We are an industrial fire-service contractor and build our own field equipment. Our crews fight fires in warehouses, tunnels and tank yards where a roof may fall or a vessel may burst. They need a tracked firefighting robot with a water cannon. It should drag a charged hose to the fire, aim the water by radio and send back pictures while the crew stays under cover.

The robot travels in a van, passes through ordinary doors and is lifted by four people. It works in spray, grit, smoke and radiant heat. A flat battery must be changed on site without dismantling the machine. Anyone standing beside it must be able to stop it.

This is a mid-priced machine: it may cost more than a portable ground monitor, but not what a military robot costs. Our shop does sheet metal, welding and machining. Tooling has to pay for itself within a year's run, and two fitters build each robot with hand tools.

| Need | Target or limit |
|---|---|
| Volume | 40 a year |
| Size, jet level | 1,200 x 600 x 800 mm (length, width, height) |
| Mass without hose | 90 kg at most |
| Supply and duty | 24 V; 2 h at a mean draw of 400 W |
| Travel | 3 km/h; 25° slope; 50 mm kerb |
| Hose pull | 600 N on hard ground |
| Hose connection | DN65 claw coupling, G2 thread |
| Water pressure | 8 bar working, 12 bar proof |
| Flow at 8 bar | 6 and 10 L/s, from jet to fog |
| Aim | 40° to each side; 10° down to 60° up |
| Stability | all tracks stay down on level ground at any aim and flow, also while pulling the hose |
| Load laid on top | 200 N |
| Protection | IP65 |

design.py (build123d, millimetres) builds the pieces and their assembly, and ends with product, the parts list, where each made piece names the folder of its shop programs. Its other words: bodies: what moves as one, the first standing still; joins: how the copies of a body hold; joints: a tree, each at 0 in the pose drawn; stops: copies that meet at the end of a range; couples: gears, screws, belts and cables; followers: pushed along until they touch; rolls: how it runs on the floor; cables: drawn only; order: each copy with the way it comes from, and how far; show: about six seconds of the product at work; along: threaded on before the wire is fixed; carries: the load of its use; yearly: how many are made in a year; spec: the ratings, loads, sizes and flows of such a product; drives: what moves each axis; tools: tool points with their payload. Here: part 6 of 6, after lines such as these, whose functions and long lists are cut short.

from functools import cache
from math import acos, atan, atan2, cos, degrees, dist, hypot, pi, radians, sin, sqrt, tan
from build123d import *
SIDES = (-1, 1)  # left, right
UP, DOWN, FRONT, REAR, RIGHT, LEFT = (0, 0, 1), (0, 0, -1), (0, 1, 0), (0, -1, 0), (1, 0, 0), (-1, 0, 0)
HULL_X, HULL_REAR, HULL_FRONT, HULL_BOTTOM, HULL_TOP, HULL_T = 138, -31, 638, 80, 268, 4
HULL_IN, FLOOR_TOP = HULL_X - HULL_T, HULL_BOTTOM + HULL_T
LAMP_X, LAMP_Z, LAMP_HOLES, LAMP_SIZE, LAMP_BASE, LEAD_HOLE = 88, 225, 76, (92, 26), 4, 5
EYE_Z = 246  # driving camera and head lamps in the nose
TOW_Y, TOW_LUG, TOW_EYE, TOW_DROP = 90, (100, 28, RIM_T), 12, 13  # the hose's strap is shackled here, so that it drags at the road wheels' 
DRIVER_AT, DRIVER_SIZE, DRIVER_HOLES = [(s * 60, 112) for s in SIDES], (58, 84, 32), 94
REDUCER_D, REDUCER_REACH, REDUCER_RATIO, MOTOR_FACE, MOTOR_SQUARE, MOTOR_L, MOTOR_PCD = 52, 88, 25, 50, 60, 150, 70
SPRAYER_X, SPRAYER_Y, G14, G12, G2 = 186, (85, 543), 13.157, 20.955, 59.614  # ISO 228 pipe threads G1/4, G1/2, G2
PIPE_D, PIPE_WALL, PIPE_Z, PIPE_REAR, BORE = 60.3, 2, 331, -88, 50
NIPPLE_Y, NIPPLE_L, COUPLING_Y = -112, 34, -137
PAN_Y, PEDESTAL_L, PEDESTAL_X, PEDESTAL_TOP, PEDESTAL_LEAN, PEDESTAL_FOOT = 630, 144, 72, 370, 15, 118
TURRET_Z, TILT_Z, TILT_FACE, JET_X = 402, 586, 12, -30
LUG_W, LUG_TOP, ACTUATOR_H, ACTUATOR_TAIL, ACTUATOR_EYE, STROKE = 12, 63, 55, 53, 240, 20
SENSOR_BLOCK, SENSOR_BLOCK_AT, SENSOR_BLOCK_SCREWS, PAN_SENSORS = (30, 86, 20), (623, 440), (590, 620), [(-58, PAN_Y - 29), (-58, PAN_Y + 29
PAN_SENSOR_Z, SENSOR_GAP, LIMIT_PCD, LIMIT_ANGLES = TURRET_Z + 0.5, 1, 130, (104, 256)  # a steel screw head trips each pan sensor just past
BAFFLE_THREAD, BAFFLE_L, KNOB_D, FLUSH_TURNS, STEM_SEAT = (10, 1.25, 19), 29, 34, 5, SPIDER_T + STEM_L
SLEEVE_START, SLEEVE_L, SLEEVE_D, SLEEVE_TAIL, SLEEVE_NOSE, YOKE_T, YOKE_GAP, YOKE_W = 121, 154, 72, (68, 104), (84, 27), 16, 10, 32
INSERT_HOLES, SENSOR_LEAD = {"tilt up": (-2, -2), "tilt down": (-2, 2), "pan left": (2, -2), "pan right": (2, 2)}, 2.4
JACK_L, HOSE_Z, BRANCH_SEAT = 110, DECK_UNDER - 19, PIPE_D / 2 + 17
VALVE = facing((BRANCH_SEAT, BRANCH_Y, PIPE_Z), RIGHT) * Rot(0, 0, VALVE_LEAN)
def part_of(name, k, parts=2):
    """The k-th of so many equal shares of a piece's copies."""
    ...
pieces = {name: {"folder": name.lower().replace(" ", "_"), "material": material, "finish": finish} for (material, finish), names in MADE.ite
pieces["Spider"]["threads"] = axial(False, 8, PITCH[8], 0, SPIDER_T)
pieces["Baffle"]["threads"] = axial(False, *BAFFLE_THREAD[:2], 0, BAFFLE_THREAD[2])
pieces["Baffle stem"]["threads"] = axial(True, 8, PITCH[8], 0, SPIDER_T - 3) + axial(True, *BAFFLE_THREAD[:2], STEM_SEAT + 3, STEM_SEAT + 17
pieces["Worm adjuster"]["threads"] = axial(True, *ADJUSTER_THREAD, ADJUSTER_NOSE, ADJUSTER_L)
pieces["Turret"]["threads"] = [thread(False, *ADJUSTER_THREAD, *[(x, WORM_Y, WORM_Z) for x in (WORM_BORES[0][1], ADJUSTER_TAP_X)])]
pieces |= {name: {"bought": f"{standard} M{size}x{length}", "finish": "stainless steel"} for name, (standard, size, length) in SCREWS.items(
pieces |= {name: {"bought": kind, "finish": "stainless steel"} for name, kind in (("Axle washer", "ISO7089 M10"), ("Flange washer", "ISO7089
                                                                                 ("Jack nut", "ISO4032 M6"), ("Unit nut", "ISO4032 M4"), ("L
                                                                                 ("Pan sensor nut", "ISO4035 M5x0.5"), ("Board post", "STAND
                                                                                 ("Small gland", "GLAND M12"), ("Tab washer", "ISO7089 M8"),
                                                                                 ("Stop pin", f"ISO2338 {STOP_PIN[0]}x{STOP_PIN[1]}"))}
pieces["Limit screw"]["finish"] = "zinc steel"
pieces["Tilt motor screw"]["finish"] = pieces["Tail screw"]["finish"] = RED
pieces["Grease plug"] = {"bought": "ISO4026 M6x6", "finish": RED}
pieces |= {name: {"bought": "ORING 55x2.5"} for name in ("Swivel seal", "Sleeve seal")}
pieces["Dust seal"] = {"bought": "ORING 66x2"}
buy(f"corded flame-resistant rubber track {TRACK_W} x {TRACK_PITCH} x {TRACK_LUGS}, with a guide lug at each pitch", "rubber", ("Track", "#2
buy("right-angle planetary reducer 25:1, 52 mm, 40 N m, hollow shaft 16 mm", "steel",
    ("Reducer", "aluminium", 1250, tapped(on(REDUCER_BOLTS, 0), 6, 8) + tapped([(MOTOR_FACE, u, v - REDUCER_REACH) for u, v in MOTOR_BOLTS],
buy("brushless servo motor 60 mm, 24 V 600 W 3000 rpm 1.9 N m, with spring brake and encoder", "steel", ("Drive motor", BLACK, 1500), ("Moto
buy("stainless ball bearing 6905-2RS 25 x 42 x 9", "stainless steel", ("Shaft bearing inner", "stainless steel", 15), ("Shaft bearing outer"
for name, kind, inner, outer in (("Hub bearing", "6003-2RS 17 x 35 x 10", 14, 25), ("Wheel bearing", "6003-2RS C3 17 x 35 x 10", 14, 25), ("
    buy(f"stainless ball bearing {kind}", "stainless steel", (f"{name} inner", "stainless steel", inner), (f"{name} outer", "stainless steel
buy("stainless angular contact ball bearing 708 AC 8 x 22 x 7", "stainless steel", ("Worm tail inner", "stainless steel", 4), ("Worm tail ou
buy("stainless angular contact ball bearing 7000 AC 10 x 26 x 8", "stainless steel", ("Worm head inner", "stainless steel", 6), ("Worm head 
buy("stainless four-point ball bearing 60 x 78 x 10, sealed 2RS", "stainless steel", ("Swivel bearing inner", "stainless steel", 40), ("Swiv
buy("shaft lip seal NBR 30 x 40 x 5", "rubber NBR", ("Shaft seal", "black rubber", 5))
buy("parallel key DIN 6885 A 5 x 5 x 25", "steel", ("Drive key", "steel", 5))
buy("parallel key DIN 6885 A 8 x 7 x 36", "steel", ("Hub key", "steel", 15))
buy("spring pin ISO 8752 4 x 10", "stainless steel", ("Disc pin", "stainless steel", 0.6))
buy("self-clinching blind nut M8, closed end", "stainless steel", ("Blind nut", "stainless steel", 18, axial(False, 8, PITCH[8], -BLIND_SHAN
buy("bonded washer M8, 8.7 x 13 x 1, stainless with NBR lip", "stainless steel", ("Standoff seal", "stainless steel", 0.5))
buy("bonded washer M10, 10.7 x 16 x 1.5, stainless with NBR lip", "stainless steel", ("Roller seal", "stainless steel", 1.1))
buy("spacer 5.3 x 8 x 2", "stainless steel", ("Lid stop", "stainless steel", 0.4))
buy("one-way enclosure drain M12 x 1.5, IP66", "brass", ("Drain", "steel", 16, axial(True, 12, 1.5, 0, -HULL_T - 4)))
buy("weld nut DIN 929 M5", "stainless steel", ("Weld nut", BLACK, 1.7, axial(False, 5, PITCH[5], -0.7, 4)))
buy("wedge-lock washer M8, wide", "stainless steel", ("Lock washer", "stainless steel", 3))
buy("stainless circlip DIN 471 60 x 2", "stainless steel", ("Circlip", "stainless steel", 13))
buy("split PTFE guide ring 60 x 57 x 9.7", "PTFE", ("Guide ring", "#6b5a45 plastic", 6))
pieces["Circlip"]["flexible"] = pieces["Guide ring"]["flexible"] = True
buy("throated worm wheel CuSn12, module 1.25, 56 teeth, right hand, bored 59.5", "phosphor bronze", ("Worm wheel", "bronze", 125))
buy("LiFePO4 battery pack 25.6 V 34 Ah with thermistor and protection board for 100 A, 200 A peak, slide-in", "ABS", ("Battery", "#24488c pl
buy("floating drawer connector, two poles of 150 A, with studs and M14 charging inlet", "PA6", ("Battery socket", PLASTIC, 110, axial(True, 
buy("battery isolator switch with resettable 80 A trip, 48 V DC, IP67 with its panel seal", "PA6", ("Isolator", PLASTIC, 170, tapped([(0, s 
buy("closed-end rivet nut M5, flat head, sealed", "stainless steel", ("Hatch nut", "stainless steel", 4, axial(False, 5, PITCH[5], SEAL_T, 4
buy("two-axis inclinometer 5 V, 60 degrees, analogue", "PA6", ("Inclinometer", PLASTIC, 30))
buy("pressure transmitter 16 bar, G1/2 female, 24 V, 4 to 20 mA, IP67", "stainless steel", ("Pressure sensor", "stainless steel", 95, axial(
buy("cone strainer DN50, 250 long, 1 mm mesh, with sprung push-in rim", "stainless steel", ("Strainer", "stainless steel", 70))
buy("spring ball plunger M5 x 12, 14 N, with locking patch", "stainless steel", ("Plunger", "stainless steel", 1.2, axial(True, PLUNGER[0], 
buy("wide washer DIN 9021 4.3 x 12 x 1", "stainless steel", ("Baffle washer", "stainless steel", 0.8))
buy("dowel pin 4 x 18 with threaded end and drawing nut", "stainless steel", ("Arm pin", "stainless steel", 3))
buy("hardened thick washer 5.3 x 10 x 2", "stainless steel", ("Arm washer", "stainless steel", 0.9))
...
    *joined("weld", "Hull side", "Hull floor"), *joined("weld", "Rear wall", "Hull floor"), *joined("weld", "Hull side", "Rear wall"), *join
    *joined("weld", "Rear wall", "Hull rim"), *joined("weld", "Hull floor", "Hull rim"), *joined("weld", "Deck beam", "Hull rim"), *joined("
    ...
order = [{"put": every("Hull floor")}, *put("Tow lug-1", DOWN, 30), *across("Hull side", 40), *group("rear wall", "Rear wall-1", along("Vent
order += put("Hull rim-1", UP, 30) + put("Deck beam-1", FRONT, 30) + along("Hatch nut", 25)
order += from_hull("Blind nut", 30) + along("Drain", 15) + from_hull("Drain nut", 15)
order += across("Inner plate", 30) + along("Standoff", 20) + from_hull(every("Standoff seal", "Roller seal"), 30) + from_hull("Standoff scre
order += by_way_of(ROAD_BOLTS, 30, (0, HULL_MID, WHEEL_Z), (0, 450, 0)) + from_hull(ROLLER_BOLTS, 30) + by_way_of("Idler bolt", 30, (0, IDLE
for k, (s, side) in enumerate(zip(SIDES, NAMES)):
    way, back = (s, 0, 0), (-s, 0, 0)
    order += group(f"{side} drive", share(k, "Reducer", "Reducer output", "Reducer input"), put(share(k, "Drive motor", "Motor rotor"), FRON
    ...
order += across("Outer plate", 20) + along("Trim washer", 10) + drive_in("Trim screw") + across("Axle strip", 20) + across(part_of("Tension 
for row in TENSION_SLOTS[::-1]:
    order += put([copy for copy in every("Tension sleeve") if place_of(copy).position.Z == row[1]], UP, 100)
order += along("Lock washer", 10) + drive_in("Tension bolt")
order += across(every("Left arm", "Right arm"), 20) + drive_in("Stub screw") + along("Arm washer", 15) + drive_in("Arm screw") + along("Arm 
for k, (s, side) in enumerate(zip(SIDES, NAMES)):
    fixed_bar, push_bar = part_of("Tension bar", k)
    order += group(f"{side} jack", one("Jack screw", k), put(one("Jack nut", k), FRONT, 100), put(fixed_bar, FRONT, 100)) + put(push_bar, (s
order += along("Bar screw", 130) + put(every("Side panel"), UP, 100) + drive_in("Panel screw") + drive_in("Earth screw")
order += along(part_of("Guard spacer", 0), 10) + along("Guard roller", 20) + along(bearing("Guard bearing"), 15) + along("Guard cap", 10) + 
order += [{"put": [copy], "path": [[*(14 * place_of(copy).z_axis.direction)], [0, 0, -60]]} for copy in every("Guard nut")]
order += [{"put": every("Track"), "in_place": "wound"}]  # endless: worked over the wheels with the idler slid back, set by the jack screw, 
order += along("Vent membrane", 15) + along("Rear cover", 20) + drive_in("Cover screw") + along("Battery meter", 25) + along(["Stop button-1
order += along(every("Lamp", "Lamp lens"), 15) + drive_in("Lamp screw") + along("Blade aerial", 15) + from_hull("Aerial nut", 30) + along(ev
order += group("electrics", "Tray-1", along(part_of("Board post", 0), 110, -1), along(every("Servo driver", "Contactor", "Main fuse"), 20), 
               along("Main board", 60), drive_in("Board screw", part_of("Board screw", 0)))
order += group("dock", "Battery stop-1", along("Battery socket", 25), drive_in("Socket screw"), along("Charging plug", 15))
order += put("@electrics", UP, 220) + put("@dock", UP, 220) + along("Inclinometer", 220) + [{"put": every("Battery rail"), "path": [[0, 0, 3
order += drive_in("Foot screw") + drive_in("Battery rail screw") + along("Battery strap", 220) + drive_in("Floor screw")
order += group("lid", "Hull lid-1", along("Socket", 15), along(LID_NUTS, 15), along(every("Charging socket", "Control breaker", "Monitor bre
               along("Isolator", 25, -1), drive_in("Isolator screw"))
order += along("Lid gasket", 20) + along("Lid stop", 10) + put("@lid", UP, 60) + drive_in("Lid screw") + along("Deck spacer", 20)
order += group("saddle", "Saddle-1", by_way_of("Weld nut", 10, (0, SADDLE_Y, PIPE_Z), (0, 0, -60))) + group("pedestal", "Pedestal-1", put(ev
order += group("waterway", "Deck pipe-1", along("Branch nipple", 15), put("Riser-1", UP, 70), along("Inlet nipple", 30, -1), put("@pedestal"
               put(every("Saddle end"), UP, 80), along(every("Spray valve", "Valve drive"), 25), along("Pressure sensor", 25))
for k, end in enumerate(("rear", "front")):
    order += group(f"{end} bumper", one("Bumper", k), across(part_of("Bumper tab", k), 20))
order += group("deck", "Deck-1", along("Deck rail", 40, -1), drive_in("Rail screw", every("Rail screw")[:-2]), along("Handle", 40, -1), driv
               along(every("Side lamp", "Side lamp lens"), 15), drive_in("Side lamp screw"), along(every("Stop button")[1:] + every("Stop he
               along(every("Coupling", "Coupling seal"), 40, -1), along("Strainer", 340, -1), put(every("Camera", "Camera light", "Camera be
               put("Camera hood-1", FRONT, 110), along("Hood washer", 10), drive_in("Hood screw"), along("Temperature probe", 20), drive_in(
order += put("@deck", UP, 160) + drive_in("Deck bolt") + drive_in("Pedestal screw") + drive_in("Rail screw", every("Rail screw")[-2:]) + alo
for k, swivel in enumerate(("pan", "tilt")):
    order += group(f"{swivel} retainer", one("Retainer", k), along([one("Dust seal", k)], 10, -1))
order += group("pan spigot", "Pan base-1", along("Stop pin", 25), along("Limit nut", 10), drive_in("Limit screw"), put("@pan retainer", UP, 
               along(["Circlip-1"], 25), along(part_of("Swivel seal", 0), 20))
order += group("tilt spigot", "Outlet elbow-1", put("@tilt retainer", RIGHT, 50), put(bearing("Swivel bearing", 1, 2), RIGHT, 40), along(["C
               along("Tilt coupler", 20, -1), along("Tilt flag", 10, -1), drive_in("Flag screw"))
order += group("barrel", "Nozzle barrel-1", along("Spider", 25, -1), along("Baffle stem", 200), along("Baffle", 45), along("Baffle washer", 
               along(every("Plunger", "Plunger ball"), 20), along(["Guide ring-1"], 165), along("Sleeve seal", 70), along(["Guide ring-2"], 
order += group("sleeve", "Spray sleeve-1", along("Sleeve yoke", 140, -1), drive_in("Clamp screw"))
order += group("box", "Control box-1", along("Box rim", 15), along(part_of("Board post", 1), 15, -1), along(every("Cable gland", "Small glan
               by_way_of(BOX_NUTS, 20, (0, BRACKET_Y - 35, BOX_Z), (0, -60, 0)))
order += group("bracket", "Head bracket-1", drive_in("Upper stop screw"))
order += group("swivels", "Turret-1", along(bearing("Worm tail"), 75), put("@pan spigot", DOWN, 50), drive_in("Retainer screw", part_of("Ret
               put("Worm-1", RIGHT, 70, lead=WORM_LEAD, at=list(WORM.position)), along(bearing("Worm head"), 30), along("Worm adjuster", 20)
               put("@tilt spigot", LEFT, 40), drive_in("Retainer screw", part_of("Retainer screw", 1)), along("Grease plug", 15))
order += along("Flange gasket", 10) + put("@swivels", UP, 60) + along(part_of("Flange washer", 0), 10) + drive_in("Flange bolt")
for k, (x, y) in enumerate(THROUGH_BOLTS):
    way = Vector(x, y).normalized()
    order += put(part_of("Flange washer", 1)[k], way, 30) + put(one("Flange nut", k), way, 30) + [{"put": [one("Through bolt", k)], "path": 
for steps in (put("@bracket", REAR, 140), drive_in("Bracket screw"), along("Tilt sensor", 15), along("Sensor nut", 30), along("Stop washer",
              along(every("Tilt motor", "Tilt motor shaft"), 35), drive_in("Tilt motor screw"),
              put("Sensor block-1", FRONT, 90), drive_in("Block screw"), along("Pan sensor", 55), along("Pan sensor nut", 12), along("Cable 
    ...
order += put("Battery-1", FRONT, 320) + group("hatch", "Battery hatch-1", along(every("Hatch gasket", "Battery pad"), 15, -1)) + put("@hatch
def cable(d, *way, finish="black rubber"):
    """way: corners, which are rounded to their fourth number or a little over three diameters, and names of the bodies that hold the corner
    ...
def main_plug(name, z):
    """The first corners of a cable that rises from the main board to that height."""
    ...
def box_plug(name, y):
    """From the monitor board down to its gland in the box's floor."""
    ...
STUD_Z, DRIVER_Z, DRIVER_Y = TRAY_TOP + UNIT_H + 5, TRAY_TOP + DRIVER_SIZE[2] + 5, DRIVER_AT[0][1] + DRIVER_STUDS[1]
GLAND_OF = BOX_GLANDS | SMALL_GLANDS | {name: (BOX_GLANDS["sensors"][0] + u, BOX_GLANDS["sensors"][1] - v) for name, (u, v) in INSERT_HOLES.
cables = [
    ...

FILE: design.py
    cable(SENSOR_LEAD, *box_plug("pan right", 538), (*GLAND_OF["pan right"], 432), (-40, 570, 432), (-43, 590, 476), (*PAN_SENSORS[1], 476), (*PAN_SENSORS[1], PAN_SENSOR_Z + 54)),
]
for s, side in zip(SIDES, NAMES):
    x, motor_x, motor_end = s * DRIVER_AT[1][0], s * (HULL_IN - REDUCER_REACH), MOTOR_FACE + MOTOR_L + 8
    cables += [cable(9, (x - s * 15, 64, 196), (x - s * 15, 30, 196), (s * 112, 30, 196), (s * 112, 120, 151), (s * 112, 286, 151), (motor_x, 286, 151), (motor_x, motor_end, 151)),
               cable(6, (x + s * 15, 64, 196), (x + s * 15, 42, 196), (s * 116, 42, 184), (s * 116, 110, 129), (s * 116, 280, 129), (motor_x, 280, 129), (motor_x, motor_end, 129)),
               cable(4, *main_plug(f"{side} driver", 236), (x, DRIVER_Y, 236), (x, DRIVER_Y, DRIVER_Z + 1)),
               cable(4, *main_plug(f"{side} tail lamp", 228), (s * 92, 150, 228), (s * LAMP_X, 20, LAMP_Z), (s * LAMP_X, HULL_REAR, LAMP_Z)),
               cable(4, *main_plug(f"{side} head lamp", 230), (s * 60, 540, 230), (s * LAMP_X, 600, EYE_Z), (s * LAMP_X, HULL_FRONT, EYE_Z)),
               cable(8, (s * SPRAYER_X, SPRAYER_Y[1] - 12, HOSE_Z), (s * SPRAYER_X, 440, HOSE_Z), (s * 162, 380, HOSE_Z), (s * 162, 150, HOSE_Z), (s * SPRAYER_X, 120, HOSE_Z), (s * SPRAYER_X, SPRAYER_Y[0] + 12, HOSE_Z))]
# The sprayers' hose: from the valve to the first tee, and across between the rear ones
VALVE_PORT = [tuple((VALVE * Pos(reach, 0, 62)).position) for reach in (12, 50)]
cables += [cable(8, *VALVE_PORT, (130, 560, 352), (160, 606, 340), (172, 606, HOSE_Z), (SPRAYER_X, 576, HOSE_Z), (SPRAYER_X, SPRAYER_Y[1] + 12, HOSE_Z)),
           cable(8, (SPRAYER_X, SPRAYER_Y[0] - 12, HOSE_Z), (SPRAYER_X, 30, HOSE_Z), (146, 30, 287), (-146, 30, 287), (-SPRAYER_X, 30, HOSE_Z), (-SPRAYER_X, SPRAYER_Y[0] - 12, HOSE_Z))]

product = {
    "name": "Tracked firefighting robot", "yearly": 40, "pieces": pieces, "bodies": bodies, "joins": joins, "joints": joints, "couples": couples, "drives": drives, "cables": cables, "order": order,
    "stops": [{"joint": "spray", "at": at, "between": ["Actuator rod-1", "Actuator-1"]} for at in (0, STROKE)]
             + [{"joint": "flow", "at": at, "between": ["Baffle-1", stop]} for at, stop in ((0, "Baffle stem-1"), (360 * FLUSH_TURNS, "Baffle washer-1"))],
    "followers": [{"joint": "detent", "between": ["Plunger ball-1", "Baffle stem-1"], "toward": -1}],
    "rolls": {"along": FRONT, "wheels": [[f"{side} track", part_of("Sprocket disc", k)[1]] for k, side in enumerate(NAMES)]},
    "tools": [{"on": "Baffle-1", "at": [JET_X, PAN_Y + SLEEVE_START + SLEEVE_L, TILT_Z], "payload_kg": 1}],  # the water in the nozzle
    "carries": [{"on": ["Deck-1"], "newtons": 200}],
    "show": [{"move": {"roll": 400}, "seconds": 1.5}, {"move": {"tilt": 45, "pan": 35}, "seconds": 1.5}, {"light": True, "seconds": 0.3}, {"move": {"pan": -35, "spray": STROKE}, "seconds": 1.7},
             {"move": {"pan": 0, "tilt": 0, "spray": 0}, "seconds": 1.2}],
    "spec": {"grams": 72000,
             "volts": 24, "watts": 400, "ip": 65, "run_hours": 2,
             "flows": [{"of": "water", "bar": 8, "in": [0, COUPLING_Y + 10, PIPE_Z], "out": [JET_X + 20, PAN_Y + SLEEVE_START + SLEEVE_L - 12, TILT_Z], "bore": 1.2}],  # the ring gap at the baffle
             # the nozzle's 400 N is its reaction at 10 L/s
             "loads": [{"in": "Deck pipe-1", "bar": 12}, {"in": "Turret-1", "bar": 12}, {"on": "Coupling-1", "newtons": 600, "way": REAR}, {"on": "Nozzle barrel-1", "newtons": 400, "way": REAR},
                       {"on": "Tow lug-1", "newtons": 600, "way": REAR, "at": [0, TOW_Y, HULL_BOTTOM - TOW_DROP]}]},
}
